We build laser-welding and handling cells, rent them to factories and keep them running at our own cost.
We need a floor-standing six-axis industrial robot arm to put in them.

1. Volume: 1,000 arms a year.
2. Payload 20 kg. Reach 1.65 m, from the swing axis to the wrist centre.
3. Speed: 175°/s on the three main axes, 360°/s on the first two wrist axes, 500°/s at the tool flange.
4. It must swing through a whole circle. Some cells stand it on a plinth; straight ahead, the wrist must then get 0.7 m below the foot.
5. Repeatability at the tool flange: 0.1 mm.
6. Our tools fit a 50 mm outer pilot and a 25 mm bore, with four M6 screws on a 40 mm circle and a 6 mm dowel.
7. What is bolted to the concrete must fit a patch of 750 x 750 mm. Arm and floor fixing together: 400 kg at most.
8. Our cabinet supplies 3 x 400 V and 24 V, plugged in at the foot. Tools need 24 V and at least eight signal wires, brought up close to the forearm.
9. ISO 10218-1 applies. Every axis must hold when motor power goes off, and after a stop we must be able to free a trapped person one axis at a time.
10. Indoors, 5 to 45 °C, with welding dust and oil mist. No hosing down.
11. Our fitters must be able to change any motor in the cell with hand tools. If a fault drives a main axis past its end, we want to replace a cheap part, not a casting.
12. Price aim: 24,000 euros, without the cabinet.
13. The maker is a machine builder with its own machining, sheet-metal, welding, paint and assembly shops. It buys from foundries, forges, moulders, extruders, heat treaters, gear finishers and electronics firms.

## Design

**What 20 kg far out asks of the joints**

I set the shoulder 150 mm ahead of the swing axis, with a 700 mm lower arm. The wrist centre lies 795 mm ahead of the elbow and 115 mm above it. Stretched out, that reaches 150 + 700 + √(795² + 115²) = 1,653 mm.

The flange is 85 mm further on. The payload alone therefore loads the shoulder with 20 × 9.81 × 1.588 = 312 Nm and the elbow with 20 × 9.81 × 0.888 = 174 Nm. The arm's own weight is the larger share at the shoulder. I estimate 986 Nm there and 349 Nm at the elbow in all, to be confirmed by weighing. Every kilogram beyond the shoulder now has to earn its place.

**One chain of joints, with no parallel link**

A parallelogram would let the elbow motor sit low, at the shoulder. But such a link works over less than 180° between its dead points, and this elbow turns 255°. I put the elbow drive at the elbow and accept its weight.

**Wrist motors at the elbow**

Motors at the wrist would give short gear trains. Their bought parts alone weigh 3 × 0.765 = 2.3 kg. Carried 0.8 m further out they add 18 Nm, more than half of the 31 Nm that the elbow has to spare. Their wires would also have to cross the rolling forearm.

So three 0.4 kW motors sit above the elbow axis and drive through the forearm: a tube for roll, a hollow shaft for bend, and a solid shaft inside it for turn. No wire passes the roll axis, which is free to turn ±400°.

The price aim settles the gearing. Three more precision reducers would cut the play, but I use spur and mitre gears and buy reducers only for the main axes. The cost of that choice is play at the flange.

**Torque, axis by axis**

A shut motor without a fan bears about 16 kPa at its air gap. The large rotor, 63 mm across and 110 long, then gives 16 kPa × π/2 × 0.063² × 0.11 = 11.0 Nm, against 9.5 rated.

- Swing: 31:116 gears and a 36.75 reducer make 137.5. Rated torque is 9.5 × 137.5 × 0.85 = 1,110 Nm. The reducer's bearings take 3,920 Nm of tilt. The shoulder drive's peak, which its reducer limits to 3,060 Nm, is the largest part of that load; what weight and acceleration add is still to be tested.
- Shoulder: the same motor lies on the axis and drives a 145:1 reducer. 9.5 × 145 × 0.85 = 1,171 Nm, against 986. A rotor 90 mm long, rated 8 Nm, would give 986 Nm, exactly the estimated load.
- Elbow: a 1 kW motor and 139.6 in all give 380 Nm, against 349.
- Roll and bend: ratios of 60 and 61.5, rated 65 Nm for short spells. The small motors sustain only 0.72 Nm, about 38 Nm at the bend axis. The payload at the flange face asks 196 × 0.085 = 17 Nm.
- Turn: 43.9 in all, limited to 21 Nm by its gears.

Brakes hold 14 × 145 = 2,030 Nm at the shoulder and 5 × 139.6 = 698 Nm at the elbow, about twice the loads. The wrist's brakes hold 1.5 × 43.9 = 66 Nm or more, against 17 Nm, and no weight turns the swing axis on a level floor.

**Iron where bending counts, aluminium in the boxes**

Base, frame, lower arm and forearm tube are cast iron, ductile for all but the base. Aluminium in the sections of the ductile pieces would bend about 170/70 = 2.4 times as far. The elbow housing and wrist fork are short, stiff boxes far from the shoulder. There iron would weigh 2.7 times as much, so they are A356.

All six are sand cast. Patterns suit 1,000 a year and the price aim, and ask for 1.5 to 2° of draft, cores with openings to hold them, and 3 mm of stock on machined faces.

**A whole circle, and below the feet**

A fixed swing stop would cost part of the circle. Mine is a pin that slides 35 mm to either side. At 180° the near edge of its sleeve is 17 mm off centre and the frame's lug is 15 mm half-wide, so the circle closes with barely 2 mm over.

The shoulder's forward stop stands at 120°, before the arm can reach the connector box or the floor plate. Its post stands clear of the frame's neck there, so a 70 mm root joins its boss to the ring round the shoulder. The front of the base leans back 18°, and the frame's drum has a cast flat. Both leave the lower arm more room than it needs at this stop, and cost nothing in the patterns.

**What gives in a crash**

The shoulder's peak torque presses its stop with 3,060/0.146 = 21 kN. The 28 mm post of S355 bends at about 345 × 28³/6 ÷ 34.5 mm = 37 kN. It is a turned piece held by a set screw, so it is quick to change. Polyurethane sleeves take ordinary contact.

At the forward end, with its sleeve crushed flat, the post meets the arm's lug at 127.4°. The connector box comes at about 134°. The 6.6° between them leave the post 0.115 × 146 = 17 mm to bend in.

**Gears, oil and seals**

Wrist and elbow spur gears are 16MnCr5: hobbed, case hardened and ground by a gear shop. Mitres are lapped in pairs and shimmed. The swing gears stay as hardened; the reducer behind them divides their play by 36.75. Lip seals run on hardened, ground lands, and each oil bath has its own plugs.

**The remaining pieces**

Motor frames are sawn from an extruded profile, and their caps are die cast. Flanges and shields are milled. The elbow cover and connector box are moulded PC-ABS. The bottom cover, rear plate, side plate, stop block and harness bracket are laser cut, the floor plate is flame cut, and gaskets are die cut. Reducers, windings, brakes, resolvers, bearings and connectors are bought.

**Wires**

The harness lies in a loose spiral in the base, rises through a tube on the swing axis, enters the lower arm on the shoulder axis and passes through the hollow elbow reducer. A separate lead runs from the foot to a user socket on the elbow, with two power and ten signal wires.

**Build and repair**

Motors, wrist and elbow are built on the bench. The swing reducer goes under the frame, and both go onto the base. Then come the shoulder drive, lower arm, elbow and harness.

Motors 1 and 2 are outside, on four M8 screws each. Six M5 screws free the elbow cover, and the other four motors are behind it; for the elbow's own motor one post of the cover comes off too. The joint must be propped, since its brake leaves with the motor, and the oil at the shoulder or in the elbow housing drained first. A bar that bolts the joint fast must come with the arm, and the castings need threads for it. Marks on every axis reset the turn count afterwards.

**Check against the brief**

- Volume: the processes suit 1,000 a year.
- Reach: met, 1,653 mm.
- Payload: to be tested. The shoulder has 1,171 − 986 = 185 Nm over its estimated load, and each 50 mm that the load's centre stands off the flange adds 10 Nm. The elbow has only 380 − 349 = 31 Nm over an estimated load, so the weighing must confirm it too.
- Speed: to be tested. 175°/s turns the shoulder motor at 4,230 rpm, above the 3,000 rpm at which it gives 3 kW with 9.5 Nm. The other five run at 3,600 to 4,070 rpm, also above their 3,000 rpm, so the torque left at speed has to be worked out for all six.
- Whole circle: to be tested. It closes with barely 2 mm over, and the frame's lug is left as cast. Its sides must be milled to keep that gap.
- Below the foot: met. At 120° the wrist gets to 445 − 350 − 803 = −708 mm. I estimate that the arm would meet the floor plate at 149° and, away from straight ahead, the connector box at about 134°. The shoulder's stop comes before both.
- Repeatability: missed when the load on the bend axis reverses. About 5 arcmin of play over 85 mm is 0.12 mm. 4 arcmin would use up the whole 0.1 mm, and the other joints need a share, still to be measured. So the bend gears must be matched more closely than that, at a cost in grinding.
- Tool face: met, with a 50 mm pilot, a 25 mm bore, four M6 threads on a 40 mm circle and a 6 mm dowel hole.
- Floor patch: met, 665 x 650 mm of the 750 x 750 mm.
- Mass: met, 275 + 88 = 363 kg with the floor fixing, against 400 kg.
- Supply and tool wires: met. The cabinet plugs in at the box on the base, and ten signal wires, for the eight asked, reach the elbow with the 24 V.
- ISO 10218-1: to be tested. Six buttons each lift one brake after a stop, but they need the 24 V line alive. For a power cut, a 24 V battery of 2 Ah must come with the arm and be kept charged within reach of the foot; it isn't in the model yet. It plugs in at the second round socket, in place of the cabinet's lead, and feeds only the line of the buttons, so that it can't lift all six brakes at once. A button carries 2 A at most, so the battery lasts an hour. With its brake lifted, the shoulder or elbow sinks under its load, so the arm must be held up first, and a notice at the buttons must say so.
- Dust and temperature: to be tested. The elbow cover is only a guard over sealed motors and plugs.
- Motor change: missed at the shoulder and the elbow. Hand tools are enough, but nothing on the arm holds these joints while their motors are off. Where the joint bar bolts on has to be worked out, for 986 Nm at the shoulder and 349 Nm at the elbow.
- Crash: to be tested on all three main axes.
- Price: not costed. Sand castings, one motor type for two axes, extruded frames and the geared wrist serve it.

**Open points**

Not yet in the model that follows, which can't be released without them:
- joint bar
- bend gear play
- battery for the brakes, and the notice at their buttons
- milled sides on the swing lug

design.py (build123d, millimetres) builds the pieces and their assembly, and ends with product, the parts list, where each made piece names the folder of its shop programs. Its other words: bodies: what moves as one, the first standing still; joins: how the copies of a body hold; joints: a tree, each at 0 in the pose drawn; stops: copies that meet at the end of a range; couples: gears, screws, belts and cables; cables: drawn only; order: each copy with the way it comes from, and how far; show: about six seconds of the product at work; stands: false if it is held, hung or bolted down; mounted: what a wall, door or bench holds; yearly: how many are made in a year; spec: the ratings, loads, sizes and flows of such a product; turn: leaves its place by turning; drives: what moves each axis; tools: tool points with their payload; tolerances: datums, sizes and fits that matter, by piece. Part 1 of 6:

FILE: design.py
"""Six-axis industrial robot arm, 20 kg payload, 1.65 m reach, on its floor plate."""
import functools
import math
from bisect import bisect
from collections import defaultdict, namedtuple
from itertools import accumulate
from types import SimpleNamespace as Sizes

from build123d import *

# Forward is -x and the near side is -y. A casting is drawn in its link's frame, a turned piece along its own z.

# ---------------------------------------------------------------- axes
SHOULDER = SHOULDER_X, SHOULDER_Z = -150, 445
ARM_LENGTH = 700
FOREARM_Z, FOREARM_LENGTH = 115, 795
FLANGE_REACH = 85
POSE = {"swing": 0, "shoulder": -16, "elbow": 21, "roll": 100, "bend": 42, "turn": 0}
RANGE = {"swing": (-180, 180), "shoulder": (-95, 120), "elbow": (-180, 75), "roll": (-400, 400), "bend": (-120, 120), "turn": (-400, 400)}

# ---------------------------------------------------------------- shop sizes and standard parts
DRAFT, STOCK = 2, 3  # on sand castings
PRESS, K5, SHRINK = 0.03, 0.008, 0.09  # on the diameter: in a keyed hub (twice that without a key), in a bearing, and of a stator
K7, R7 = 0.01, 0.03  # off the seat of a bearing, and of a needle cup in aluminium
CLOSE_PLAY, PLAY, WIDE_PLAY = 0.02, 0.04, 0.08  # off a spigot
SHIM, SHIM_BORE = 0.3, {13: 9.2, 21: 17.1, 22: 16, 26: 19, 28: 20, 35: 16.2, 40: 28, 55: 49}  # picked to take up the tolerances of a stack, by its outside
CLIP_POST, CLIP_WALL, CLIP_TAB, CLIP_W = 25, 1.5, 3, 12
POWER_TRUNK, ARM_TRUNK, SIGNAL_TRUNK, USER_LEAD, BRAKE_LEAD, EARTH_WIRE = 16, 13, 10, 7, 5, 3
BASE_BUNDLE, ARM_BUNDLE = POWER_TRUNK + SIGNAL_TRUNK, ARM_TRUNK + SIGNAL_TRUNK
DOWEL_D, DOWEL_LENGTH, LONG_DOWEL, DOWEL_SLOT = 5, 12, 16, (7, 5.02)
NOTCH_W, NOTCH_DEPTH, NOTCH_LENGTH = 2, 1.5, 10  # zero marks
# metric thread: pitch, clearance hole, counterbore, ISO 4762 head, key
THREAD = {3: (0.5, 3.4, 6.5, 5.5, 2.5), 4: (0.7, 4.5, 8, 7, 3), 5: (0.8, 5.5, 10, 8.5, 4), 6: (1, 6.6, 11, 10, 5), 8: (1.25, 9, 15, 13, 6),
          10: (1.5, 11, 18, 16, 8), 12: (1.75, 13.5, 20, 18, 10), 16: (2, 17.5, 34, 24, 14), 20: (2.5, 22, 40, 30, 17)}
# ISO 15: bore, outside, width
BEARING = {"6800": (10, 19, 5), "6900": (10, 22, 6), "6000": (10, 26, 8), "6001": (12, 28, 8), "6902": (15, 28, 7), "6203": (17, 40, 12), "6004": (20, 42, 12),
           "6205": (25, 52, 15), "6905": (25, 42, 9), "7006": (30, 55, 13), "6907": (35, 55, 10), "6809": (45, 58, 7), "6810": (50, 65, 7), "71914": (70, 100, 16),
           "6816": (80, 100, 10), "NKIB5903": (17, 30, 18), "HK1212": (12, 18, 12), "HK1312": (13, 19, 12), "HK2010": (20, 26, 10)}  # HK: drawn needle cups, ISO 3245
LAND_MARGIN = 1  # the land of each lip seal (DIN 3760) is hardened to 45 HRC or more and plunge ground to Ra 0.4, this far beyond the seal
NKIB_LEDGE = 1  # of the inner ring of the needle and ball bearing, beyond each face of its outer ring
KEY = {3: (3, 1.8), 4: (4, 2.5), 5: (5, 3), 6: (6, 3.5), 8: (7, 4)}  # DIN 6885 width: height, depth in the shaft

# ---------------------------------------------------------------- floor plate
PLATE_T, PLATE_CORNER, PAD_T, PAD_D = 30, 10, 15, 84
PLATE = [(-315, -225), (-180, -350), (200, -350), (350, -215), (350, -70), (190, 300), (-180, 300), (-315, 175)]
ANCHORS = [(-262, -215), (10, -303), (286, -215), (200, 195), (-262, -65), (-262, 160), (10, 258)]
SLEEVE_D, SLEEVE_IN_PLATE, SLEEVE_IN_BASE = 26, 4, 8

# ---------------------------------------------------------------- base
BASE_R, BASE_PARTING, BASE_TOP, BASE_WALL = 228, 20, 126, 13
BASE_FRONT_R, BASE_FRONT_ARC, BASE_FRONT_LEAN, BASE_BLEND_R = 212, 80, 18, 60  # the front leans back, so that the lower arm passes it up to its stop
COLLAR_R, COLLAR_TOP, WELL_R = 150, 156, 132
TUNNEL_END, TUNNEL_HALF, TUNNEL_BOTTOM, TUNNEL_TOP = 236, 144, 4, 152
FOOT_PCD, FOOT_ANGLES, FOOT_REACH, FOOT_T, FOOT_POCKET = 460, (62, 298, 180), 44, 22, 66
BASE_SEAT, BASE_SEAT_UNDER = 100, 78
HATCH_D, HATCH_COVER_D, HATCH_Z, HATCH_PCD, HATCH_T = 240, 284, 15, 264, 2
MOUTH_Z, MOUTH_W, MOUTH_H = 78, 240, 104
STOP_X, STOP_Z, STOP_D, STOP_TOP, STOP_TRAVEL, STOP_PLATE = 209, 158, 24, 232, 35, (52, 178, 15)
STOP_FOOT, STOP_FLATS, STOP_SLEEVE, STOP_ROOF = (60, 12), 32, (23, 36, 42), 130  # the pin is meant to bend in a crash, before its keeper gives
DRAIN_ANGLE, DRAIN_R, DRAIN_Z, DRAIN_D, DRAIN_RIB, DRAIN_RING = 100, 68, 88, 8, 24, (10, 2)
OIL_WAY, TAPER_PLUG, SKIN = 12, 14, 2  # drill, thread, and the most that the cast face stands over the plug
ZERO_1_ANGLE = 120
REAR_PLATE_T, REAR_SCREW_Y, REAR_SCREW_RISE = 3, (-121, 63, 126), 62
GASKET_T, GASKET_SQUEEZED, EARTH_STUD_AT = 1.5, 1.2, (10, 90)
# The rear plate seats on the base, over a foam gasket in a recess. Steel sleeves in the feet of the box carry the screws' force, and set the squeeze of its foam gasket.
FOAM_T, FOAM_SQUEEZED, REAR_GASKET_W, LIMITER = 3, 2, 6, (5.4, 7)
BOX_Y, BOX_W, BOX_H, BOX_DEPTH, BOX_WALL, BOX_FOOT = -29, 208, 144, 78, 3, 4
BOX_CORNER_R, BOX_ROOT_R = 1.5, 0.8  # between its walls, and at the roots of its feet and bosses
POWER_AT, POWER_HOLE, POWER_SCREWS = (-58, 48), (66, 34), (41.5, 16)  # Han 10B bulkhead housing
ROUND_SOCKETS, ROUND_SOCKET_D = ((8, 50), (46, 66)), 20
CUSTOMER_AT = 38, 28
BRAKE_BOARD_AT, BRAKE_BOARD, BUTTON_PITCH, BUTTON_RISE, BUTTON_THREAD, BRAKE_STANDOFF = (-29, 112), (140, 50), 20, 12, (12, 0.75), 10
MEASURE_BOARD_AT, MEASURE_BOARD, MEASURE_STANDOFF = (52, 78), (120, 90), 7
BOARD_T, BOARD_EDGE, BOARD_CORNER, BOARD_HOLE = 1.6, 5, 2, 3.2
WINDOW_AT, WINDOW = (-72, 56), (84, 52)
BATTERY_AT, BATTERY = (-66, 108), (62, 30, 18)

# ---------------------------------------------------------------- frame
DRUM_R, DRUM_BOTTOM, DECK = 163, 160, 238
FLAT_R, FLAT_ANGLE, FLAT_LEAN, FLAT_WALL = 144, 142, 16, 10  # a flat on the drum, placed at the deck, which lets the lower arm pass up to its stop
RING_R, RING_NEAR, RING_FAR, RING_STEP_R, MOTOR_2_Y = 121, -55, 35, 92, -68
MOTOR_1_Z, MOTOR_BLOCK = 244, 126
# height; front and back; near and far side; fullness; parting
NECK = [(196, -146, -56, -78, 50, 3, 0), (245, -178, -54, -88, 54, 3, 0), (300, -208, -54, -70, 42, 3.5, 0), (350, -232, -14, -54, 31, 4, 0),
        (400, -244, 14, -48, 28, 4.5, 0), (450, -244, 2, -44, 27, 4.5, 0), (505, -215, -52, -38, 25, 4.5, 0)]
NECK_WALL, NECK_WINDOW = 11, (280, 46, 50)
CHAMBER_1_R, CHAMBER_1_TOP, CHAMBER_2_R, CHAMBER_2_Y = 96, 200, 84, -46
MOTOR_BOSS = 26, 7  # behind the screws of motors 1 and 2
LUG_REACH, LUG_W, LUG_Z = 218, 30, (182, 216)
JUNCTION, JUNCTION_SCREWS, FRAME_JUNCTION_AT, FRAME_JUNCTION_Y = (56, 44, 40), 18, (-8, 388), -58
DAMPER_R, ARM_LUG_ANGLE, DAMPER_LEAD = 146, 19, 21
SHOULDER_DAMPER, ELBOW_DAMPER = (27, 60, 42), (27, 44, 28)  # bore, outside, length
STOP_POST_D, STOP_POST_DEPTH, STOP_BOSS_D, STOP_BOSS_NEAR, SET_SCREW = 28, 48, 64, -22, (8, 16)
STOP_ROOT = 118, 70, 27  # joins the boss of the forward post to the ring: distance from axis 2, diameter, and reach to each side of the parting
LEVEL_1_AT, FILLER_2_ANGLE, FILLER_2_Y = (0, 211), 50, -25
NECK_PLUG_AT, BASE_PLUG_AT = (-166, -66, 290), (25, -199, 117)  # these two close dry, cored rooms
FILLER_1_AT, DRAIN_2_AT, LEVEL_2_AT = (20, 78), (72, 270), (76, 155)  # x and y; radius and angle, twice
DECK_HOLE, DECK_PAD, DECK_CLIP_R, DECK_CLIP_ANGLES = 70, 234, 143, (48, -50, -80)
# The harness bracket stands on the deck and reaches out under the lower arm
BRACKET_AT, BRACKET_W, BRACKET_T, BRACKET_CORNER, BRACKET_SCREWS = (-50, 84, 232.5), 44, 5, 6, ((18, -12), (18, 12))
BRACKET_FOOT, BRACKET_ARM, BRACKET_ANGLE, BRACKET_RADIUS, BRACKET_CLIPS = 46, 110, 30, 6, ((32, -9), (96, -9))

# ---------------------------------------------------------------- reducers, from the face that the case rests on
# case: circle, count and thread of its screws; those of reducer 1 leave out two of sixteen places, at its input pinion and at its dowel.
# torque: rated, and in starting and stopping, Nm. pin: the radius of the output's dowel. ring: the O-ring on the flange of the cable tube.
REDUCER_1 = Sizes(name="hollow cycloidal reducer, size 120, 1176 Nm, ratio 36.75, main bearings for 3920 Nm of tilt, with lip seal and O-rings", ratio=36.75, grams=19500,
                  torque=(1176, 2940), flange=250, flange_t=25, pilot=200, back=12, nose=54, carrier=170, face=60, spigot=100, bore=71, case=(228, 14, 10), output=(142, 9, 12),
                  pin=45, sleeve=80, sleeve_in=-20, collar=(110, 13, 19), wheel=(97, 6, 5), wheel_face=14, sleeve_top=50,
                  tube=(65, 57, 65), ring=(74, 2.5), bearing="6816", seal=(65, 85, 10))
REDUCER_2 = Sizes(name="cycloidal reducer, size 125, 1225 Nm, ratio 145, with main bearings, lip seal, O-rings and loose input gear", ratio=145, grams=13900,
                  torque=(1225, 3060), flange=221, flange_t=25, pilot=182, back=37, nose=37, carrier=160, face=43, spigot=60, bore=0, case=(203, 16, 10), output=(130, 12, 10),
                  pin=45, sleeve=36, sleeve_in=-15, sleeve_top=85)
REDUCER_3 = Sizes(name="hollow-shaft cycloidal reducer, size 170, bore 42, 420 Nm, ratio 69, with main bearings, lip seal and O-rings", ratio=69, grams=7200,
                  torque=(420, 825), flange=170, flange_t=19, pilot=140, back=22, nose=26, carrier=124, face=36, spigot=70, bore=42, case=(156, 12, 6), output=(92, 9, 8),
                  pin=30.5, sleeve=50, sleeve_in=0, collar=(72, 23, 27), wheel=(62, 8, 4), wheel_face=8, sleeve_top=49,
                  tube=(40, 36, 56), ring=(46, 2), bearing="6810", seal=(40, 52, 5))
SPIGOT_T, TUBE_FLANGE_T, TUBE_FLANGE_GAP = 4, 5, 0.1

# ---------------------------------------------------------------- motors, from the mounting face toward the cap
# end: diameter, reach, shoulder and key width of a shaft that carries a gear of its own
# coil: how far the end windings stand out of the laminations. air: the room before and behind them.
# tie_angle: the medium stator fills the corners that the mounting screws leave, so its tie screws stand beside them.
M12_SOCKET, M23_SOCKET = Sizes(thread=12, d=16, reach=26), Sizes(thread=20, d=26, reach=44)
PORT_PLAY = 0.5
LARGE = Sizes(name="Large", square=108, corner=16, plate=120, pcd=145, screw=8, pilot=95, flange=20, frame=165, shield=14, length=235, tie_pcd=114, tie_angle=45, tie=5,
              stator=100, rotor=63, coil=10, air=(3, 6), core=31, front="6205", rear="6203", seal=(25, 40, 7), o_ring=(98, 2.5), cap_bore=91, brake=(78, 28), brake_pcd=66, brake_screw=4,
              resolver=(52, 18), brake_seat=16, brake_key=5, resolver_seat=12, lead=5.5, watts=3000, torque=9.5, brake_torque=14, grams=(4350, 2000, 1000, 130),
              end=(22, 64, 18, 6), power=M23_SOCKET, sockets=(-11, 14), pin=(4, 40))
MEDIUM = Sizes(name="Medium", square=84, corner=21, plate=86, pcd=100, screw=6, pilot=60, flange=16, frame=100, shield=10, length=153, tie_pcd=84, tie_angle=27, tie=4,
               stator=76, rotor=48, coil=6, air=(2.5, 2.5), core=24, front="6004", rear="6001", seal=(20, 30, 5), o_ring=(63, 2), cap_bore=72, brake=(54, 22), brake_pcd=45, brake_screw=3,
               resolver=(36, 15), brake_seat=11, brake_key=4, resolver_seat=8, lead=3, watts=1000, torque=3.2, brake_torque=5, grams=(1430, 640, 380, 70),
               end=(16, 30, 8, 5), power=M12_SOCKET, sockets=(-9, 9), pin=(3, 32))
SMALL = Sizes(name="Small", square=58, corner=11, plate=62, pcd=74, screw=4, pilot=40, flange=12, frame=80, shield=9, length=140, tie_pcd=57, tie_angle=45, tie=3,
              stator=48, rotor=26, coil=5.3, air=(3, 6), core=18, front="6902", rear="6900", seal=(15, 24, 5), o_ring=(42, 1.5), cap_bore=46, brake=(38, 19), brake_pcd=31, brake_screw=3,
              resolver=(24, 13), brake_seat=9, brake_key=3, resolver_seat=6, lead=2.5, watts=400, torque=1.27, brake_torque=1.5, grams=(480, 100, 150, 35),
              end=None, power=M12_SOCKET, sockets=(-11, 11), pin=(3, 28))
MOTORS = (LARGE, MEDIUM, SMALL)
MOTOR_SPIGOT, CAP_FOOT, CAP_WALL, CAP_END, SOCKET_PITCH = 3, 5, 3.5, 4.5, 1
BRAKE_SPIGOT, RESOLVER_SPIGOT, RESOLVER_FLANGE = 2.5, 1.5, 3  # the brake is piloted in the shield and the resolver in the brake, and one pin clocks all three

# ---------------------------------------------------------------- gears: module, teeth, profile shift
# Off the thickness of each tooth. BACKLASH: left as hardened. FINE and SET: the flanks are ground after hardening, to ISO 1328 grade 5, and the pinion of a last
# stage is picked from classes of thickness that lie 0.01 apart. Mitres have their seats ground true to the hardened teeth, are lapped in pairs, and are shimmed.
# A gear shop grinds and laps the flanks, and the teeth are drawn as they come back from it
BACKLASH, LAPPED, FINE, SET = 0.08, 0.03, 0.02, 0.012
# Teeth of module 1 and under are carburised less deep than the others, so that their core stays tough; a wrist motor's shaft gets a little more, for the land of its seal.
FINE_TEETH_CASE, PINION_SHAFT_CASE = 0.3, 0.35  # before grinding
Gear = namedtuple("Gear", "module teeth shift thinning", defaults=[0, FINE])
PINION_1, WHEEL_1 = Gear(1.5, 31, 0, BACKLASH), Gear(1.5, 116, 0, BACKLASH)
PINION_3, WHEEL_3 = Gear(1, 43), Gear(1, 87)
WRIST_PINION, LAY_WHEEL, BEND_INPUT, TURN_INPUT = Gear(0.8, 14, 0.4), Gear(0.8, 112, -0.4), Gear(0.8, 98, -0.4), Gear(0.8, 70, -0.4)
LAY_PINION, ROLL_WHEEL = Gear(1.25, 12, 0.5, SET), Gear(1.25, 90, -0.5, SET)
CROSS_PINION, CLUSTER_WHEEL = Gear(1.5, 17), Gear(1.5, 51)
CLUSTER_PINION, PIVOT_WHEEL = Gear(2, 14, 0.5, SET), Gear(2, 41, -0.5, SET)
Mitre = namedtuple("Mitre", "module teeth face thinning")
BEND_MITRE, TURN_MITRE, FLANGE_MITRE = Mitre(2, 25, 8, LAPPED), Mitre(2, 16, 6, LAPPED), Mitre(2.5, 18, 10, FINE)

# ---------------------------------------------------------------- lower arm
ARM_INNER, ARM_PARTING, ARM_WALL, HUB_FACE, HUB_BACK = 85, 126, 9, 78, 100
SHOULDER_HUB_R, ELBOW_HUB_R = 106, 84
# height over axis 2; front and back; inner and outer side; fullness; parting
ARM = [(z, x0, x1, ARM_INNER, y, (4, 7), ARM_PARTING) for z, x0, x1, y in (
    (-SHOULDER_HUB_R, -SHOULDER_HUB_R, SHOULDER_HUB_R, 168), (20, -SHOULDER_HUB_R, SHOULDER_HUB_R, 169), (145, -106, 96, 174), (345, -98, 82, 177),
    (560, -90, 74, 169), (ARM_LENGTH - 20, -ELBOW_HUB_R, ELBOW_HUB_R - 2, 164), (ARM_LENGTH + ELBOW_HUB_R, -ELBOW_HUB_R, ELBOW_HUB_R, 163))]
SHOULDER_HUB = Sizes(z=0, pad=176, rim=182, opening=152, pcd=167, face=172, screws=6)
ELBOW_HUB = Sizes(z=ARM_LENGTH, pad=136, rim=140, opening=110, pcd=125, face=168, screws=4)
HUB_COVER_T = 5
OVALS, OVAL, OVAL_LIP = ((-12, 296), (-12, 458)), (38, 58, 16), 3
ARM_LUG_D, ARM_LUG_Y = 42, 58
LUG_PAD, LUG_WEB = (72, 8), (14, 50)  # inside the arm: diameter and height; thickness, and reach ahead of the lug
ARM_RIB_R, ARM_RIB, ARM_RIB_ANGLES = 172, (10, 5), (66, 120)
MARK_AT, MARK, MARK_SCREWS, MARK_TICK = (30, 556), (48, 44, 2), ((-16, -12), (16, -12)), 8
SHOULDER_MARK_R, SHOULDER_MARK_ANGLE = 138, 102
ARM_STUD_Y, ARM_STUD_D, ARM_CLIP, ARM_EARTH = 154, 16, (0, 11), (0, -11)  # on the outer wall, behind the upper oval
GUIDE_HOLE, GUIDE_BORE, HUB_COVER_SPIGOT, HUB_COVER_CROWN = 44, 26, 3, 3

# ---------------------------------------------------------------- elbow housing and cover
SEAM_X, NOSE_X, NOSE_R, CASE_FRONT, CASE_WALL = -125, -268, 68, -234, 8
HOOD_RIM = [(-95, 8), (-95, 246), (0, 249), (73, 246), (73, 8), (0, 5)]
BULGE_RIM = [(73, -93), (0, -96), (-112, -92), (-183, -48), (-183, 98), (-90, 142), (0, 146), (73, 142)]
HOOD_BACK = dict(side=[(-300, -200), (-300, 400), (-60, 340), (116, 208), (133, 150), (133, 128), (124, 78), (-60, -110)],
                 plan=[(-300, -300), (-100, -290), (134, -44), (134, 26), (-100, 290), (-300, 300)])
BULGE_BACK = dict(side=[(-300, -200), (-300, 400), (92, 400), (92, -38), (38, -92), (-70, -200)], plan=[(-300, -300), (56, -300), (92, -90), (92, 300), (-300, 300)],
                  facets=[((SEAM_X, -183, 99), (0.22, -0.47, 1)), ((20, -179, -45), (0.3, -0.5, -1))])
HOOD_R, BULGE_R, COVER_WALL, COVER_DRAFT, COVER_SLOT = 26, 18, 3, 1.5, 87
VALLEY_R, VALLEY_END = 1.5, 40  # the round between hood and bulge ends where their valley starts to flatten out
POST, POST_SCREW_X = (46, 12, 24), 34
POSTS = ((HOOD_RIM, 0, 198), (HOOD_RIM, 0, 148), (HOOD_RIM, 2, 22), (BULGE_RIM, 3, 108), (BULGE_RIM, 3, 23), (BULGE_RIM, 1, 70))  # rim, side, way along it
ELBOW_BOSS_R, ELBOW_SEAT_Y, MOTOR_3_Y, SIDE_ARM, CHAMBER_3_R, BOSS_3 = 86, 42, -14, (-60, 46), 62, (16, 4.5)
CASE_PLUGS, CASE_DRAIN, DRAIN_BOSS = ((-152, -93, 204), (-152, -93, 152)), (-260, -66, 60), 36  # filler and level plug; drain
PLUGS_3, ELBOW_JUNCTION, ELBOW_JUNCTION_AT, ELBOW_JUNCTION_SCREWS = ((8, -46), (8, 46)), (70, 44, 40), (56, 8), 28
ARM_PLUGS, ARM_PLUG_LENGTH = {"Arm power plug": (25, -10), "Arm signal plug": (19, 13)}, 44  # diameter, and place on the junction
USER_SOCKET_AT, PANEL = (-148, 14), (-180, 96, 44, 54)
SIDE_PLATE_Y, SIDE_PLATE_T, STOP_BOSS_3_D, STOP_BLOCK_SCREWS = 79, 3, 28, ((-148, 84), (-148, 176), (-200, 84))
DAMPER_3_AT, ELBOW_POST_FOOT, STOP_BLOCK_T, STOP_BLOCK_SINK = (-107, 88), 22, 20, 12
STOP_BLOCK = [(-90, 70, 17), (-90, 102, 17), (-138, 190, 12), (-158, 190, 12), (-215, 92, 12), (-215, 70, 12)]
INDEX_TIP = MARK_AT[0], MARK_AT[1] + MARK[1] / 2 - ARM_LENGTH  # the tongue of the side plate, which the scale on the lower arm is read by
SIDE_PLATE = [(-215, 70, 12), (-134, 30, 6), (-134, -88, 6), (10, -88, 6), (*INDEX_TIP, 0.5), (52, -76, 6), (90, -38, 6), (90, 38, 6), (38, 90, 6), (-84, 90, 6),
              *STOP_BLOCK[2:5]]
MOTOR_PLATE = [(-78, 80), (-42, 50), (38, 50), (67, 84), (67, 192), (46, 232), (-60, 232), (-78, 214)]
MOTOR_PLATE_T, MOTOR_PLATE_CORNER = 14, 6
MOTOR_PLATE_SCREWS, MOTOR_PLATE_DOWELS = ((-58, 77), (-36, 60), (-50, 215), (-24, 225), (37, 222), (60, 169)), ((-56, 150), (60, 186))
LAY_ANGLE, MOTOR_4_ANGLE, MOTOR_5_ANGLE, MOTOR_6_ANGLE = 83, 177, 180, 20  # seen from behind
# ahead of axis 3, along the forearm
TURN_INPUT_AT, BEND_INPUT_AT, LAY_WHEEL_AT, INPUT_FACE, ROLL_WHEEL_AT, CASE_FLOOR = 128, 139, 150, 9, (179, 198), 200
LAY_CUP_AT, LAY_BRACKET_D, LAY_BRACKET_PCD, LAY_BOSS = 166, 44, 35, (58, 6)
LAY_ACCESS_D, LAY_ACCESS_ANGLE = 10, 67.5  # the holes in the lay wheel, from its keyway; the bracket's screws go in through them
TUBE_END, LOCK_NUT, ROLL_SEAT, REAR_BEARING_AT, FRONT_BEARING_AT = 165, (60, 2, 80, 13), 62, 216, 254
CARTRIDGE_D, CARTRIDGE_T, CARTRIDGE_PCD, CARTRIDGE_RING = 108, 13, 123, (111, 1.5)
PRELOAD = 0.02  # the inner spacer is ground so much shorter than the shoulder of its cartridge measures, which preloads the flush-ground pair with about 0.5 kN
ROLL_SEAL, SEAL_RING_BORE, WRIST_RING, SLEEVE_SEAL = (80, 100, 10), 72, (66, 2), (28, 47, 7)

# ---------------------------------------------------------------- forearm and wrist
TUBE_D, FLARE_D, FLARE_AT, TUBE_BORE, TUBE_FLANGE, WRIST_BACK, WRIST_NECK_D, WRIST_PCD = 76, 130, 283, 60, 10, 240, 104, 91
HOLLOW_SHAFT, HOLLOW_NOSE, INNER_SHAFT_D = (28, 16), (23.6, 9), 14
FORK_PLUG_X, SLEEVE_PORT_D = 196, 12
CHEEK_R, CHEEK_FACE, FORK_GAP, SIDE_COVER_T, BRIDGE_X, BRIDGE_Z = 52, 78, 37, 10, 68, 34
WRIST_BODY = dict(side=[(108, -54), (208, -54), (238, -44), (238, 44), (208, 54), (108, 54)],
                  plan=[(108, -85), (200, -86), (238, -50), (238, 50), (200, 86), (108, 85)], pull=(0, 0, 1))
WELL_R_FRONT, WELL_R_BACK, WELL_FLOOR, COVER_SPIGOT, CUP_SUNK = 43, 33, 49.5, 2, 9.7
SIDE_COVER_SCREWS = [(x, z * side) for x, z in ((-33, 34), (25, 47), (84, 45), (138, 31)) for side in (1, -1)]
SLOW_PLANE, FAST_PLANE, MITRE_BEARING_AT, MITRE_HUB_END = (50, 67), (67.5, 75.5), 40, 52
FLANGE_SEAL, HUB_SEAL, TRUNNION_SEAL = (35, 47, 5), (45, 55, 5), (45, 58, 5)
TILT_BALL_R, TILT_D, TILT_FLAT, TILT_FACE, TILT_BORE, TILT_FLOOR = 45, 78, 35, 65, 50, 13.5
TRUNNION_D, TRUNNION_AT, TRUNNION_PRESS = 53, 26, 0.05
TILT_SCREW_PCD, TILT_SCREW_SINK, TILT_PIN, TILT_RECESS, FLANGE_BEARINGS_AT = 32, (14, 8.5), (6, 16), 4, 36
TILT_PIN_POSITION = 0.01  # the zone of each pin hole, in the wheel and in the housing
TILT_PLUG_AT = 41, 24
NOSE_CAP, NOSE_CAP_PCD = (72, 8), 63
TOOL_PILOT, TOOL_BORE, TOOL_PCD, TOOL_DOWEL, TOOL_FLANGE_T = 50, 25, 40, 6, 11  # ISO 9409-1-40-4-M6
END_WASHER, COVER_WASHER = (5.3, 20, 1.5), (5.3, 15, 1.2)  # bore, outside, thickness
POINTER_DISC, POINTER_D, POINTER_LENGTH = (78, 10), 14, 40


# ---------------------------------------------------------------- features that many pieces share
CUT = Mode.SUBTRACT


def sin(angle):
    return math.sin(math.radians(angle))


def cos(angle):
    return math.cos(math.radians(angle))


def tan(angle):
    return math.tan(math.radians(angle))


def polar(r, angle, about=(0, 0)):
    return about[0] + r * cos(angle), about[1] + r * sin(angle)


def circle_of(pcd, count, first=0, about=(0, 0)):
    return [polar(pcd / 2, first + 360 * k / count, about) for k in range(count)]


def corners_of(x, y, about=(0, 0)):
    return [(about[0] + i * x, about[1] + j * y) for i, j in ((1, 1), (-1, 1), (-1, -1), (1, -1))]


def facing(way, x=0, y=0, z=0):
    """The plane through x, y, z that looks along way. Its own x is the link's x, or the link's y if it looks along x."""
    normal = [(way[1] == axis) * (1 if way[0] == "+" else -1) for axis in "XYZ"]
    return Plane((x, y, z), x_dir=(0, 1, 0) if way[1] == "X" else (1, 0, 0), z_dir=normal)


def rounded(points):
    """A closed polygon of (u, v) or (u, v, radius) as corners (start, middle of the arc or None, end)."""
    out = []
    for k, point in enumerate(points):
        here = Vector(point[:2])
        if len(point) == 2 or not point[2]:
            out.append((here, None, here))
            continue
        back, on = ((Vector(other[:2]) - here).normalized() for other in (points[k - 1], points[(k + 1) % len(points)]))
        half = back.get_angle(on) / 2
        reach = point[2] / tan(half)
        out.append((here + back * reach, here + (back + on).normalized() * (point[2] / sin(half) - point[2]), here + on * reach))
    return out


def outline(points, plane=Plane.XY):
    """The face inside a polygon with rounded corners; it looks the way its plane does."""
    turns, edges = rounded(points), []
    for (start, middle, end), (following, _, _) in zip(turns, turns[1:] + turns[:1]):
        if middle is not None:
            edges.append(Edge.make_three_point_arc(start, middle, end))
        if (following - end).length > 1e-6:
            edges.append(Edge.make_line(end, following))
    face = Face(Wire(edges))
    return plane * (face if face.normal_at().Z > 0 else -face)


def oblong(length, width, r, about=(0, 0)):
    return [(x, y, r) for x, y in corners_of(length / 2, width / 2, about)]


def spun(points, plane=Plane.XY):
    """The solid that a profile of (radius, height) sweeps about the plane's z."""
    return plane * Solid.revolve(outline(points, Plane.XZ), 360, Axis.Z)


def rod(d, low, high, plane=Plane.XY, at=(0, 0), draft=0):
    """A cylinder between two heights over a plane; with draft it narrows from low to high."""
    if draft:
        return plane * Pos(*at) * spun([(0, low), (d / 2, low), (d / 2 - abs(high - low) * tan(draft), high), (0, high)])
    return plane * Pos(*at, min(low, high)) * Solid.make_cylinder(d / 2, abs(high - low))


def prism(points, low, high, plane=Plane.XY, draft=0):
    """An outline raised from low to high over a plane; with draft it narrows on its way."""
    face = outline(points, plane.offset(low))
    if not draft:
        return Solid.extrude(face, plane.z_dir * (high - low))
    far = outline(inset(points, abs(high - low) * tan(draft)), plane.offset(high))
    return Solid.make_loft([face.outer_wire(), far.outer_wire()], ruled=True)


def sides(points):
    """Each side of a polygon as a point on it and its outward direction."""
    ends = [(Vector(a[:2]), Vector(b[:2])) for a, b in zip(points, [*points[1:], points[0]])]
    turn = math.copysign(1, sum(a.cross(b).Z for a, b in ends))
    return [(a, Vector((b - a).Y, -(b - a).X).normalized() * turn) for a, b in ends]


def inset(points, by):
    """The polygon with every side moved inward; its corner radii follow."""
    ways, out = [way for _, way in sides(points)], []
    turn = math.copysign(1, sum(ways[k - 1].cross(way).Z for k, way in enumerate(ways)))
    for k, point in enumerate(points):
        a, b = ways[k - 1], ways[k]
        moved = Vector(point[:2]) - (a + b) * (by / (1 + a.dot(b)))
        radius = max(point[2] - by * math.copysign(1, a.cross(b).Z * turn), 0.5) if len(point) > 2 and point[2] else 0
        out.append((moved.X, moved.Y, radius))
    return out


def faceted(r, wall=0.0, side=(), plan=(), end=(), facets=(), pull=None):
    """The body that has these convex views (side: x, z; plan: x, y; end: y, z) and further facets (point, outward way),
    with all edges rounded to r. With wall: the room inside it. Faces that lie along pull are drafted to both sides."""
    faces = [(Vector(p), Vector(way).normalized()) for p, way in facets]
    for view, lift in ((side, lambda v: Vector(v.X, 0, v.Y)), (plan, lambda v: v), (end, lambda v: Vector(0, v.X, v.Y))):
        faces += [(lift(p), lift(way)) for p, way in sides(view)] if view else []
    if pull:
        faces = [(p, (way + Vector(pull) * lean).normalized()) for p, way in faces for lean in ((0,) if way.dot(Vector(pull)) else (tan(COVER_DRAFT), -tan(COVER_DRAFT)))]
    core = Solid.make_box(3000, 3000, 3000, Plane((-1500, -1500, -1500)))
    for point, way in faces:
        core = core.split(Plane(point - way * r, z_dir=way), keep=Keep.BOTTOM).solid()
    return core.offset_3d([], r - wall, kind=Kind.ARC)


def tapered(rim, way=1):
    """Facets that stand on a rim (y, z) in the seam of the elbow and close in along x, backward (1) or forward (-1)."""
    return [((SEAM_X, point.X, point.Y), (way * tan(COVER_DRAFT), out.X, out.Y)) for point, out in sides(rim)]


def beyond(shape, plane):
    """What lies on the side of the plane that it looks to."""
    return shape.split(plane, keep=Keep.TOP)


def creases(shape):
    """The edges at which two faces meet at an angle."""
    ways = defaultdict(list)
    for face in shape.faces():
        for edge in face.edges():
            ways[edge].append(face.normal_at(edge @ 0.5))
    return [edge for edge, (first, *others) in ways.items() if others and first.get_angle(others[0]) > 10]


def pear(r, x1, x2, r2):
    """The outline round two circles of radius r, at the origin and at x1, and a smaller one at x2."""
    lean = math.degrees(math.asin((r - r2) / (x2 - x1)))
    half = [(-r, -r, r), (x1 + r * tan(lean / 2), -r, r), (x2 + r2, -r2 * tan(45 - lean / 2), r2)]
    return half + [(x, -y, radius) for x, y, radius in half[::-1]]


# A machined feature. Its plane lies on the finished face and looks toward the tool; depth goes in from there, and over is the stock above it.
Cut = namedtuple("Cut", "kind note plane points d depth over pitch", defaults=[0, 0])


def faced(note, plane, shape, over=STOCK + 1):
    """An open face: shape is a diameter, (outside, inside) of a ring, or an outline."""
    return Cut("face", note, plane, [(0, 0)], shape, 0, over)


def pocket(note, plane, points, depth, over=0):
    return Cut("pocket", note, plane, [(0, 0)], points, depth, over)


def sunk(note, plane, points, d, depth, over=0):
    return Cut("sink", note, plane, points, d, depth, over)


def seat(note, plane, points, d, depth, over=0):
    """A fine bore with a lead-in: H7, or K7 or R7 where that is taken off its size."""
    return Cut("seat", note, plane, points, d, depth, over)


def drilled(note, plane, points, d, depth, over=0):
    """A hole through a wall of that depth."""
    return Cut("drill", note, plane, points, d, depth, over)


def reamed(note, plane, points, d, depth):
    return Cut("ream", note, plane, points, d, depth)


def tapped(note, plane, points, m, depth, through=False, pitch=0, over=0):
    return Cut("tap through" if through else "tap", note, plane, points, m, depth, over, pitch or THREAD[m][0])


def notch(face, about, angle, length=NOTCH_LENGTH):
    """A zero mark. It runs out over an edge, and lines up with its fellow on the next link when the axis is at 0."""
    return Cut("notch", "zero mark", Plane(face.location * Pos(*about) * Rot(0, 0, angle)), [(0, 0)], oblong(length, NOTCH_W, NOTCH_W / 2), NOTCH_DEPTH, 1)


def dowel_hole(plane, point, depth):
    return reamed("dowel", plane, [point], DOWEL_D, depth)


def dowel_slot(plane, point, depth):
    """It points at the pilot or the other dowel, which centres the piece, so that its own dowel only clocks it."""
    return Cut("slot", "slot of the dowel", plane, [(0, 0)], oblong(*DOWEL_SLOT, DOWEL_SLOT[1] / 2, point), depth)


def screw_holes(note, plane, points, m, depth, sink=0):
    return [drilled(note, plane, points, THREAD[m][1], depth), *([sunk(note, plane, points, THREAD[m][2], sink)] if sink else [])]


def core_hole(cut):
    """Diameter and full depth of the hole that is drilled before tapping or reaming."""
    if cut.kind == "ream":
        return round(cut.d - 0.2, 1), cut.depth + 1.5
    return round((cut.d - cut.pitch) * 20) / 20, cut.depth + 2 * cut.pitch


def housed(bearing):
    """Diameter and depth of the seat of a bearing."""
    _, d, w = BEARING[bearing]
    return d - K7, w


def cup_seat(face, point, cup, depth):
    return seat("needle cup", face, [point], BEARING[cup][1] - R7, depth)


def lead_in(cut):
    return 0.5 if cut.d > 30 else 0.3


def cutter(cut):
    """What the feature takes away at one of its points."""
    r, top, depth = cut.d / 2 if isinstance(cut.d, (int, float)) else None, cut.over + 0.01, cut.depth
    if cut.kind in ("face", "pocket", "notch", "slot") and r is None:
        return spun([(cut.d[1] / 2, 0), (cut.d[0] / 2, 0), (cut.d[0] / 2, top), (cut.d[1] / 2, top)]) if isinstance(cut.d, tuple) else prism(cut.d, -depth, top)
    if cut.kind == "seat":
        c = lead_in(cut)
        return spun([(0, -depth), (r, -depth), (r, -c), (r + c, 0), (r + c, top), (0, top)])
    if cut.kind in ("tap", "ream"):
        core, deep = core_hole(cut)
        return spun([(0, -deep - core / 2 * tan(20)), (core / 2, -deep), (core / 2, -depth), (r, -depth), (r, top), (0, top)])
    return rod(cut.d, -depth - (0.5 if cut.kind in ("drill", "tap through") else 0), top)


def machine(cuts):
    """Takes the features out of the part that is being built."""
    add([cut.plane * Pos(*point) * tool for cut in cuts for tool in [cutter(cut)] for point in cut.points], mode=CUT)


# A turned piece: outer and inner contour as (radius, z), both rising in z. An inner contour that ends on the axis is blind.
Turned = namedtuple("Turned", "outer inner", defaults=[()])


def stepped(start, *steps, inside=False, c=0.5):
    """A contour from start through steps (diameter, end), with its outer edges chamfered."""
    way, out = -1 if inside else 1, []
    for k, (d, end) in enumerate(steps):
        r, begin = d / 2, steps[k - 1][1] if k else start
        before, after = (way * (d - steps[j][0]) / 2 if 0 <= j < len(steps) else 9 for j in (k - 1, k + 1))
        first, last = (min(c, (end - begin) / 3) if rise > 2 * c - 0.1 and end - begin > 0.5 else 0 for rise in (before, after))
        out += [(r - way * first, begin), (r, begin + first)] if first else [(r, begin)]
        out += [(r, end - last), (r - way * last, end)] if last else [(r, end)]
    return out


def bored(start, *steps, c=0.5):
    return stepped(start, *steps, inside=True, c=c)


def revolved(shape):
    low, high, inner = shape.outer[0][1], shape.outer[-1][1], list(shape.inner)
    inner = ([] if inner and inner[0][0] else [(0, low)]) + inner + ([] if inner and inner[-1][0] else [(0, high)])
    points = [*shape.outer, *inner[::-1]]
    return spun([p for p, q in zip(points, points[1:] + points[:1]) if p[:2] != q[:2]])


def bush(d, bore, low, high, c=0.5):
    return Turned(stepped(low, (d, high), c=c), bored(low, (bore, high), c=c) if bore else ())


# A parallel key on the +x side of a seat of diameter d, between two heights.
Key = namedtuple("Key", "width d low high")


def key_floor(key):
    return key.d / 2 - KEY[key.width][1]


def key_top(key):
    return key_floor(key) + KEY[key.width][0] + 0.2


def key_seat(key):
    return prism(oblong(key.width, key.high - key.low, key.width / 2, (0, (key.low + key.high) / 2)), key_floor(key), key.d / 2 + 1, facing("+X"))


def keyway(key, low, high):
    return prism(corners_of(key_top(key) / 2, key.width / 2, (key_top(key) / 2, 0)), low, high)


def tip_d(gear):
    return gear.module * (gear.teeth + 2 + 2 * gear.shift)


def root_d(gear):
    return gear.module * (gear.teeth - 2.5 + 2 * gear.shift)


def centres(first, second):
    return first.module * (first.teeth + second.teeth) / 2


def gap_angle(r, module, teeth, shift, thinning):
    """Half the angle, in degrees, between two 20 degree involute teeth at radius r."""
    involute = lambda a: math.tan(a) - a
    roll = math.acos(min(1, module * teeth / 2 * cos(20) / r))
    return math.degrees((math.pi / 2 - 2 * shift * tan(20) + thinning / module) / teeth - involute(math.radians(20)) + involute(roll))


def tooth_gaps(gear, low, high):
    """What the hob takes from a blank; a gap lies on +x."""
    m, z, _, thinning = gear
    root, tip = root_d(gear) / 2, tip_d(gear) / 2 + 0.05
    form = root + 0.5 * m
    heel, foot = math.degrees((0.38 * m + thinning) / (m * z)), gap_angle(form, *gear)
    flank = [(r, gap_angle(r, *gear)) for r in (form + (tip - form) * k / 8 for k in range(9))]
    side, edges = [(root, heel), (root + 0.12 * m, heel + 0.65 * (foot - heel)), *flank], []
    for k in range(z):
        here, there = 360 * k / z, 360 * (k + 1) / z
        rising, falling = [polar(r, here + a) for r, a in side], [polar(r, there - a) for r, a in side[::-1]]
        edges += [Edge.make_line(polar(root, here - heel), rising[0]), Edge.make_spline([Vector(p) for p in rising]),
                  Edge.make_line(rising[-1], falling[0]), Edge.make_spline([Vector(p) for p in falling])]
    return Pos(0, 0, low) * Solid.extrude(Face(Wire.make_circle(tip + 2), [Wire(edges)]), (0, 0, high - low))


def mitre_blank(mitre):
    """Corners (radius, z) of a mitre gear whose apex is the origin: the floor of its dish, its toe, its heel and its back."""
    r, rise = mitre.module * mitre.teeth / 2, mitre.module * sin(45)
    heel, back, k = (r + rise, r - rise), (r - 1.6 * rise, r + 1.6 * rise), toe_scale(mitre)
    return [(round(a, 2), round(b, 2)) for a, b in ((back[0] * k, back[1] * k), (heel[0] * k, heel[1] * k), heel, back)]


def toe_scale(mitre):
    return 1 - mitre.face * sin(45) / (mitre.module * mitre.teeth / 2)


def mitre_flank(mitre, height):
    """The point of a gap's +y flank that lies so many modules over the pitch circle, on the back cone."""
    m, z, _, thinning = mitre
    r = m * z / 2 + height * m * sin(45)
    return Vector(*polar(r, gap_angle(r / sin(45), m, z / sin(45), 0, thinning) / sin(45)), m * z - r)


def mitre_gaps(mitre):
    """The gaps of a straight mitre gear, whose flanks all run to the apex; a gap lies on +x."""
    rays = [mitre_flank(mitre, h) for h in (-1.25, -0.9, -0.6, -0.3, 0, 0.4, 0.8, 1.2)]
    _, toe, _, back = mitre_blank(mitre)
    wires = []
    for z in (toe[1] - 1, back[1] + 2.5):
        left = [ray * (z / ray.Z) for ray in rays]
        right = [Vector(p.X, -p.Y, z) for p in left[::-1]]
        wires.append(Wire([Edge.make_spline(left), Edge.make_line(left[-1], right[0]), Edge.make_spline(right), Edge.make_line(right[-1], left[0])]))
    gap = Solid.make_loft(wires, ruled=True)
    return [Rot(0, 0, 360 * k / mitre.teeth) * gap for k in range(mitre.teeth)]


def section(x, y0, y1, z0, z1, n, mid, slope):
    """The outline across X at x: y0 to y1 wide at height mid, z0 to z1 high. n (above, below): 2 an ellipse, 6 nearly square."""
    y, half, edges = (y0 + y1) / 2, (y1 - y0) / 2, []
    for high, power in zip((z1 - mid, z0 - mid), n):
        lean = min(slope * abs(high), 0.6 * half)
        turns = [k * math.pi / 400 for k in range(401)]
        rise = [abs(math.sin(t)) ** (2 / power) if 0 < k < 400 else 0 for k, t in enumerate(turns)]
        fine = [Vector(x, y + (half - lean * r) * math.copysign(abs(math.cos(t)) ** (2 / power), math.cos(t)), mid + high * r) for t, r in zip(turns, rise)]
        run = [0, *accumulate((b - a).length for a, b in zip(fine, fine[1:]))]
        spots = [(bisect(run, s := run[-1] * k / 12) - 1, s) for k in range(1, 12)]
        points = [fine[0], *(fine[i] + (fine[i + 1] - fine[i]) * ((s - run[i]) / (run[i + 1] - run[i])) for i, s in spots), fine[-1]]
        ways = [Vector(0, -lean, way * high).normalized() * (run[-1] / 12) for way in (1, -1)]
        edges.append(Edge.make_spline(points, ways, parameters=list(range(13)), scale=False))
    return Wire(edges)


def barrel(row, depth):
    """Rows that close an end as a barrel about Z, narrowing at its tip for draft."""
    x, y0, y1, z0, z1, n, mid = row
    y, out = (y0 + y1) / 2, []
    for f in (0.12, 0.2, 0.3, 0.4, 0.5, 0.6, 0.7, 0.8, 0.87, 0.93, 0.97, 0.99, 1):
        high = 1 - (1 - f) ** 4 * 1.3
        out.append((x + depth * (1 - math.sqrt(1 - f * f)), y + (y0 - y) * f, y + (y1 - y) * f, mid + (z0 - mid) * high, mid + (z1 - mid) * high, n, mid))
    return out

def even(rows):
    """Rows at even steps, on curves that pass through the given ones and never overshoot them."""
    flat = [(*r[:5], *(r[5] if isinstance(r[5], tuple) else (r[5], r[5])), r[6]) for r in rows]
    steps = [math.hypot(b[0] - a[0], max(abs(v - u) for u, v in zip(a[1:5], b[1:5]))) for a, b in zip(flat, flat[1:])]
    rates = [[(v - u) / h for u, v in zip(a, b)] for a, b, h in zip(flat, flat[1:], steps)]
    slopes = [rates[0], *([2 * p * q / (p + q) if p * q > 0 else 0 for p, q in zip(a, b)] for a, b in zip(rates, rates[1:])), rates[-1]]
    out, count = [], min(max(round(sum(steps) / 15), 20), 40)
    for i in range(count):
        s, k = i * sum(steps) / (count - 1), 0
        while k < len(steps) - 1 and s > steps[k]:
            s, k = s - steps[k], k + 1
        t, h = s / steps[k], steps[k]
        r = [(1 + 2 * t) * (1 - t) ** 2 * a + t * (1 - t) ** 2 * h * p + t * t * (3 - 2 * t) * b + t * t * (t - 1) * h * q
             for a, b, p, q in zip(flat[k], flat[k + 1], slopes[k], slopes[k + 1])]
        out.append((*r[:5], (r[5], r[6]), r[7]))
    return out


def lofted(rows, wall=0.0, barrels=None):
    """A smooth body that rises along z through rows (z, x0, x1, y0, y1, fullness, parting), drafted along y. With wall: the room inside it."""
    rows = [(r[0], r[1] + wall, r[2] - wall, r[3] + wall, r[4] - wall, *r[5:]) for r in rows]
    if barrels:
        first, last = (rows[0][0] + wall, *rows[0][1:]), (rows[-1][0] - wall, *rows[-1][1:])
        rows = barrel(first, barrels[0] - wall) + rows[1:-1] + barrel(last, wall - barrels[1])[::-1]
    rows = even(rows)
    near = [(rows[max(k - 1, 0)], rows[min(k + 1, len(rows) - 1)]) for k in range(len(rows))]
    steep = [min(math.hypot(1, max(abs(b[1] - a[1]), abs(b[2] - a[2])) / (b[0] - a[0])), 4) for a, b in near]
    upright = Plane((0, 0, 0), x_dir=(0, 0, 1), z_dir=(0, 1, 0))
    return Solid.make_loft([upright * section(*r, tan(DRAFT) * s) for r, s in zip(rows, steep)])


def drafted(points, parting, low, high, plane=Plane.XY, edge=0):
    """An outline that is widest at the parting and narrows toward low and high, where its edges are rounded."""
    halves = []
    for end in (low, high):
        half = prism(points, parting, end, plane, DRAFT)
        rim = max(half.faces(), key=lambda face: (face.center() - plane.origin).dot(plane.z_dir) * (end - parting))
        halves.append(half.fillet(edge, rim.edges()) if edge else half)
    return halves[0].fuse(halves[1]).solid()


# ---------------------------------------------------------------- floor plate and base
NEAR, BACK = facing("-Y"), facing("+X")  # x, z seen from the near side, and y, z seen from behind
FEET = [polar(FOOT_PCD / 2, angle) for angle in FOOT_ANGLES]
MOTOR_1_X, MOTOR_3_X, CHEEK_CENTRES = centres(PINION_1, WHEEL_1), -centres(PINION_3, WHEEL_3), centres(CLUSTER_PINION, PIVOT_WHEEL)
CROSS_X = CHEEK_CENTRES + centres(CROSS_PINION, CLUSTER_WHEEL)


def from_far(points):
    """Points (x, z) as they lie on a plane that looks along +y."""
    return [(p[0], -p[1], *p[2:]) for p in points]


def motor_screws(motor, about=(0, 0)):
    return circle_of(motor.pcd, 4, 45, about)


def case_screws(reducer):
    pcd, count, _ = reducer.case
    if reducer is REDUCER_1:
        return [point for k, point in enumerate(circle_of(pcd, count + 2)) if k not in (0, count / 2 + 1)]
    return circle_of(pcd, count, 180 / count)


def output_screws(reducer, about=(0, 0)):
    return circle_of(*reducer.output[:2], 0, about)


def case_dowel(reducer):
    return -reducer.case[0] / 2, 0


def core_plug(face, over, wall):
    """The spot face and thread of a screw plug."""
    return [sunk("screw plug", face, [(0, 0)], 20, 0, over), tapped("screw plug", face, [(0, 0)], 12, wall, through=True, pitch=1.5)]


def oil_way(face, length):
    """A drilled way with the thread of a taper plug, which needs no spot face."""
    return [sunk("oil way", face, [(0, 0)], OIL_WAY, length, SKIN), tapped("taper plug", face, [(0, 0)], TAPER_PLUG, 11, pitch=1.5, over=SKIN)]


def ring_groove(face, ring):
    """The groove of an O-ring (bore, cord), which squeezes it by a fifth."""
    bore, cord = ring
    return faced("groove of the O-ring", face.offset(-0.8 * cord), (bore + 2.6 * cord, bore - 0.2 * cord), 0.8 * cord)


def screw_bosses(wall, points, d, high):
    """Bosses on the wall of a cored room, which keep blind holes out of it."""
    return [spun([(0, -2), (d / 2 + 1, -2), (d / 2, high, 3), (0, high)], wall * Pos(*point)) for point in points]


def studs(face, points):
    """Spot faces and threads for the posts of the cable clips and for the earth screw."""
    return [sunk("clips and earth", face, points, 16, 0, STOCK), tapped("clips and earth", face, points, 5, 11)]


PLATE_TOP = facing("+Z", z=PLATE_T)
PLATE_CUTS = [drilled("anchors", PLATE_TOP, ANCHORS, THREAD[16][1], PLATE_T), seat("guide sleeves", PLATE_TOP, FEET[:2], SLEEVE_D, SLEEVE_IN_PLATE),
              tapped("foot bolts", PLATE_TOP, FEET, 16, PLATE_T, through=True)]


def make_floor_plate():
    with BuildPart() as plate:
        extrude(outline([(*p, PLATE_CORNER) for p in PLATE]), PLATE_T)
        machine(PLATE_CUTS)
    return plate.part


def base_tunnel(wall=0, start=120):
    half, top = TUNNEL_HALF, TUNNEL_TOP
    end = [(1 - half, TUNNEL_BOTTOM), (half - 1, TUNNEL_BOTTOM), (half, BASE_PARTING), (half - 4, top), (4 - half, top), (-half, BASE_PARTING)]
    return faceted(14, wall, side=[(start + 2, -10), (TUNNEL_END + 60, -10), (TUNNEL_END + 60, 170), (start + 8, 170), (start, BASE_PARTING)], end=end)


def foot_pocket(angle, wall=0):
    shape = oblong(160 + 2 * wall, FOOT_POCKET + 2 * wall, 26 + wall, (FOOT_PCD / 2 + 50, 0))
    return prism(shape, 0 if wall else FOOT_T + 2, BASE_TOP + 10, Plane.XY.rotated((0, 0, angle)), -DRAFT)


def base_drum(profile, shoulder_r, wall=0):
    """The drum, or with wall the room in it. Its front is trimmed to a cone about axis 1, which runs out in two flat flanks."""
    half = BASE_FRONT_ARC / 2
    tip = -BASE_FRONT_R / cos(half), 0
    wedge = [(*tip, BASE_FRONT_R), *(polar(5 * BASE_R, side * (90 - half), tip) for side in (1, -1))]
    with BuildPart() as drum:
        add(spun(profile))
        add(prism(inset(wedge, wall / cos(BASE_FRONT_LEAN)), BASE_PARTING, COLLAR_TOP + 1, draft=BASE_FRONT_LEAN), mode=Mode.INTERSECT)
        fillet([edge for edge in creases(drum.part) if edge.bounding_box().size.Z > BASE_TOP / 2], BASE_BLEND_R - wall)
        fillet([edge for edge in creases(drum.part) if edge.center().Z > BASE_SEAT], shoulder_r)
    return drum.part


@functools.cache
def base_outside():
    tip = FOOT_PCD / 2 + FOOT_REACH
    with BuildPart() as base:
        add(base_drum([(0, BASE_PARTING), (BASE_R, BASE_PARTING), (BASE_R - 3, BASE_TOP - 8), (COLLAR_R + 1, BASE_TOP, 6), (COLLAR_R, COLLAR_TOP, 3), (0, COLLAR_TOP)], 18))
        add(beyond(base_tunnel(), facing("-X", TUNNEL_END + STOCK)))
        add(rod(HATCH_COVER_D + 4, BASE_PARTING, HATCH_Z - 2, draft=DRAFT))
        add(prism(oblong(*STOP_PLATE[:2], 8, (STOP_X, 0)), TUNNEL_TOP - 4, STOP_Z + 2, draft=DRAFT))
        add(spun([(0, BASE_SEAT + 2), (WELL_R - 2, BASE_SEAT + 2, 4), (WELL_R, COLLAR_TOP + 1), (0, COLLAR_TOP + 1)]), mode=CUT)
        for angle in FOOT_ANGLES:
            add(foot_pocket(angle), mode=CUT)
            toe = [(180, -FOOT_REACH - 12, 8), (tip, 4 - FOOT_REACH, 34), (tip, FOOT_REACH - 4, 34), (180, FOOT_REACH + 12, 8)]
            add(drafted(toe, BASE_PARTING, -2, FOOT_T + 2, Plane.XY.rotated((0, 0, angle))))
    return base.part


@functools.cache
def base_room():
    w, floor, under = BASE_WALL, BASE_PARTING + BASE_WALL - 1, BASE_SEAT_UNDER - 2
    with BuildPart() as room:
        add(base_drum([(0, floor), (BASE_R - w, floor), (BASE_R - w - 3, BASE_TOP - 8 - w), (WELL_R + w + 2, BASE_TOP - w, 5), (WELL_R + w, BASE_SEAT - w, 10),
                       (98, BASE_SEAT - w - 1, 4), (88, under, 4), (0, under)], 10, w))
        fillet(room.faces().sort_by(Axis.Z)[0].edges(), 5)
        add(beyond(base_tunnel(w, 152), facing("-X", TUNNEL_END - 16)))
        add([foot_pocket(angle, w + 2) for angle in FOOT_ANGLES], mode=CUT)
        add(prism(oblong(80, STOP_PLATE[1] + 10, 10, (STOP_X, 0)), STOP_ROOF, TUNNEL_TOP), mode=CUT)
        add(prism(corners_of(90, DRAIN_RIB / 2, (DRAIN_R + 80, 0)), under, BASE_TOP, Plane.XY.rotated((0, 0, DRAIN_ANGLE)), -DRAFT), mode=CUT)
        add(rod(HATCH_D, 0, floor + 1))
        add(prism(oblong(MOUTH_W, MOUTH_H, 10, (0, MOUTH_Z)), TUNNEL_END - 22, TUNNEL_END + 10, BACK))
    return room.part


REAR_SCREWS = [(y, MOUTH_Z + s * REAR_SCREW_RISE) for y in REAR_SCREW_Y for s in (1, -1)]
REAR_RECESS = oblong(MOUTH_W + 2 * REAR_GASKET_W, MOUTH_H + 2 * REAR_GASKET_W, 10 + REAR_GASKET_W, (0, MOUTH_Z))
STOP_SCREWS = corners_of(STOP_PLATE[0] / 2 - 12, STOP_PLATE[1] / 2 - 13)
STOP_FACE, BASE_PLUG_FACE = facing("+Z", STOP_X, 0, STOP_Z), facing("+Z", *BASE_PLUG_AT)
SEAT_UNDER, (BASE_CLIP, BASE_EARTH) = facing("-Z", z=BASE_SEAT_UNDER), [polar(REDUCER_1.output[0] / 2, angle) for angle in (260, 340)]
BASE_CLIP_HEADING = 250
DRAIN_MOUTH = facing("+Z", *polar(DRAIN_R, DRAIN_ANGLE), BASE_SEAT)
DRAIN_FACE = Plane((*polar(BASE_R - 3, DRAIN_ANGLE), DRAIN_Z), x_dir=(0, 0, 1), z_dir=(*polar(1, DRAIN_ANGLE), 0))
BASE_JIG_CUTS = oil_way(DRAIN_FACE, BASE_R - DRAIN_R + 2)
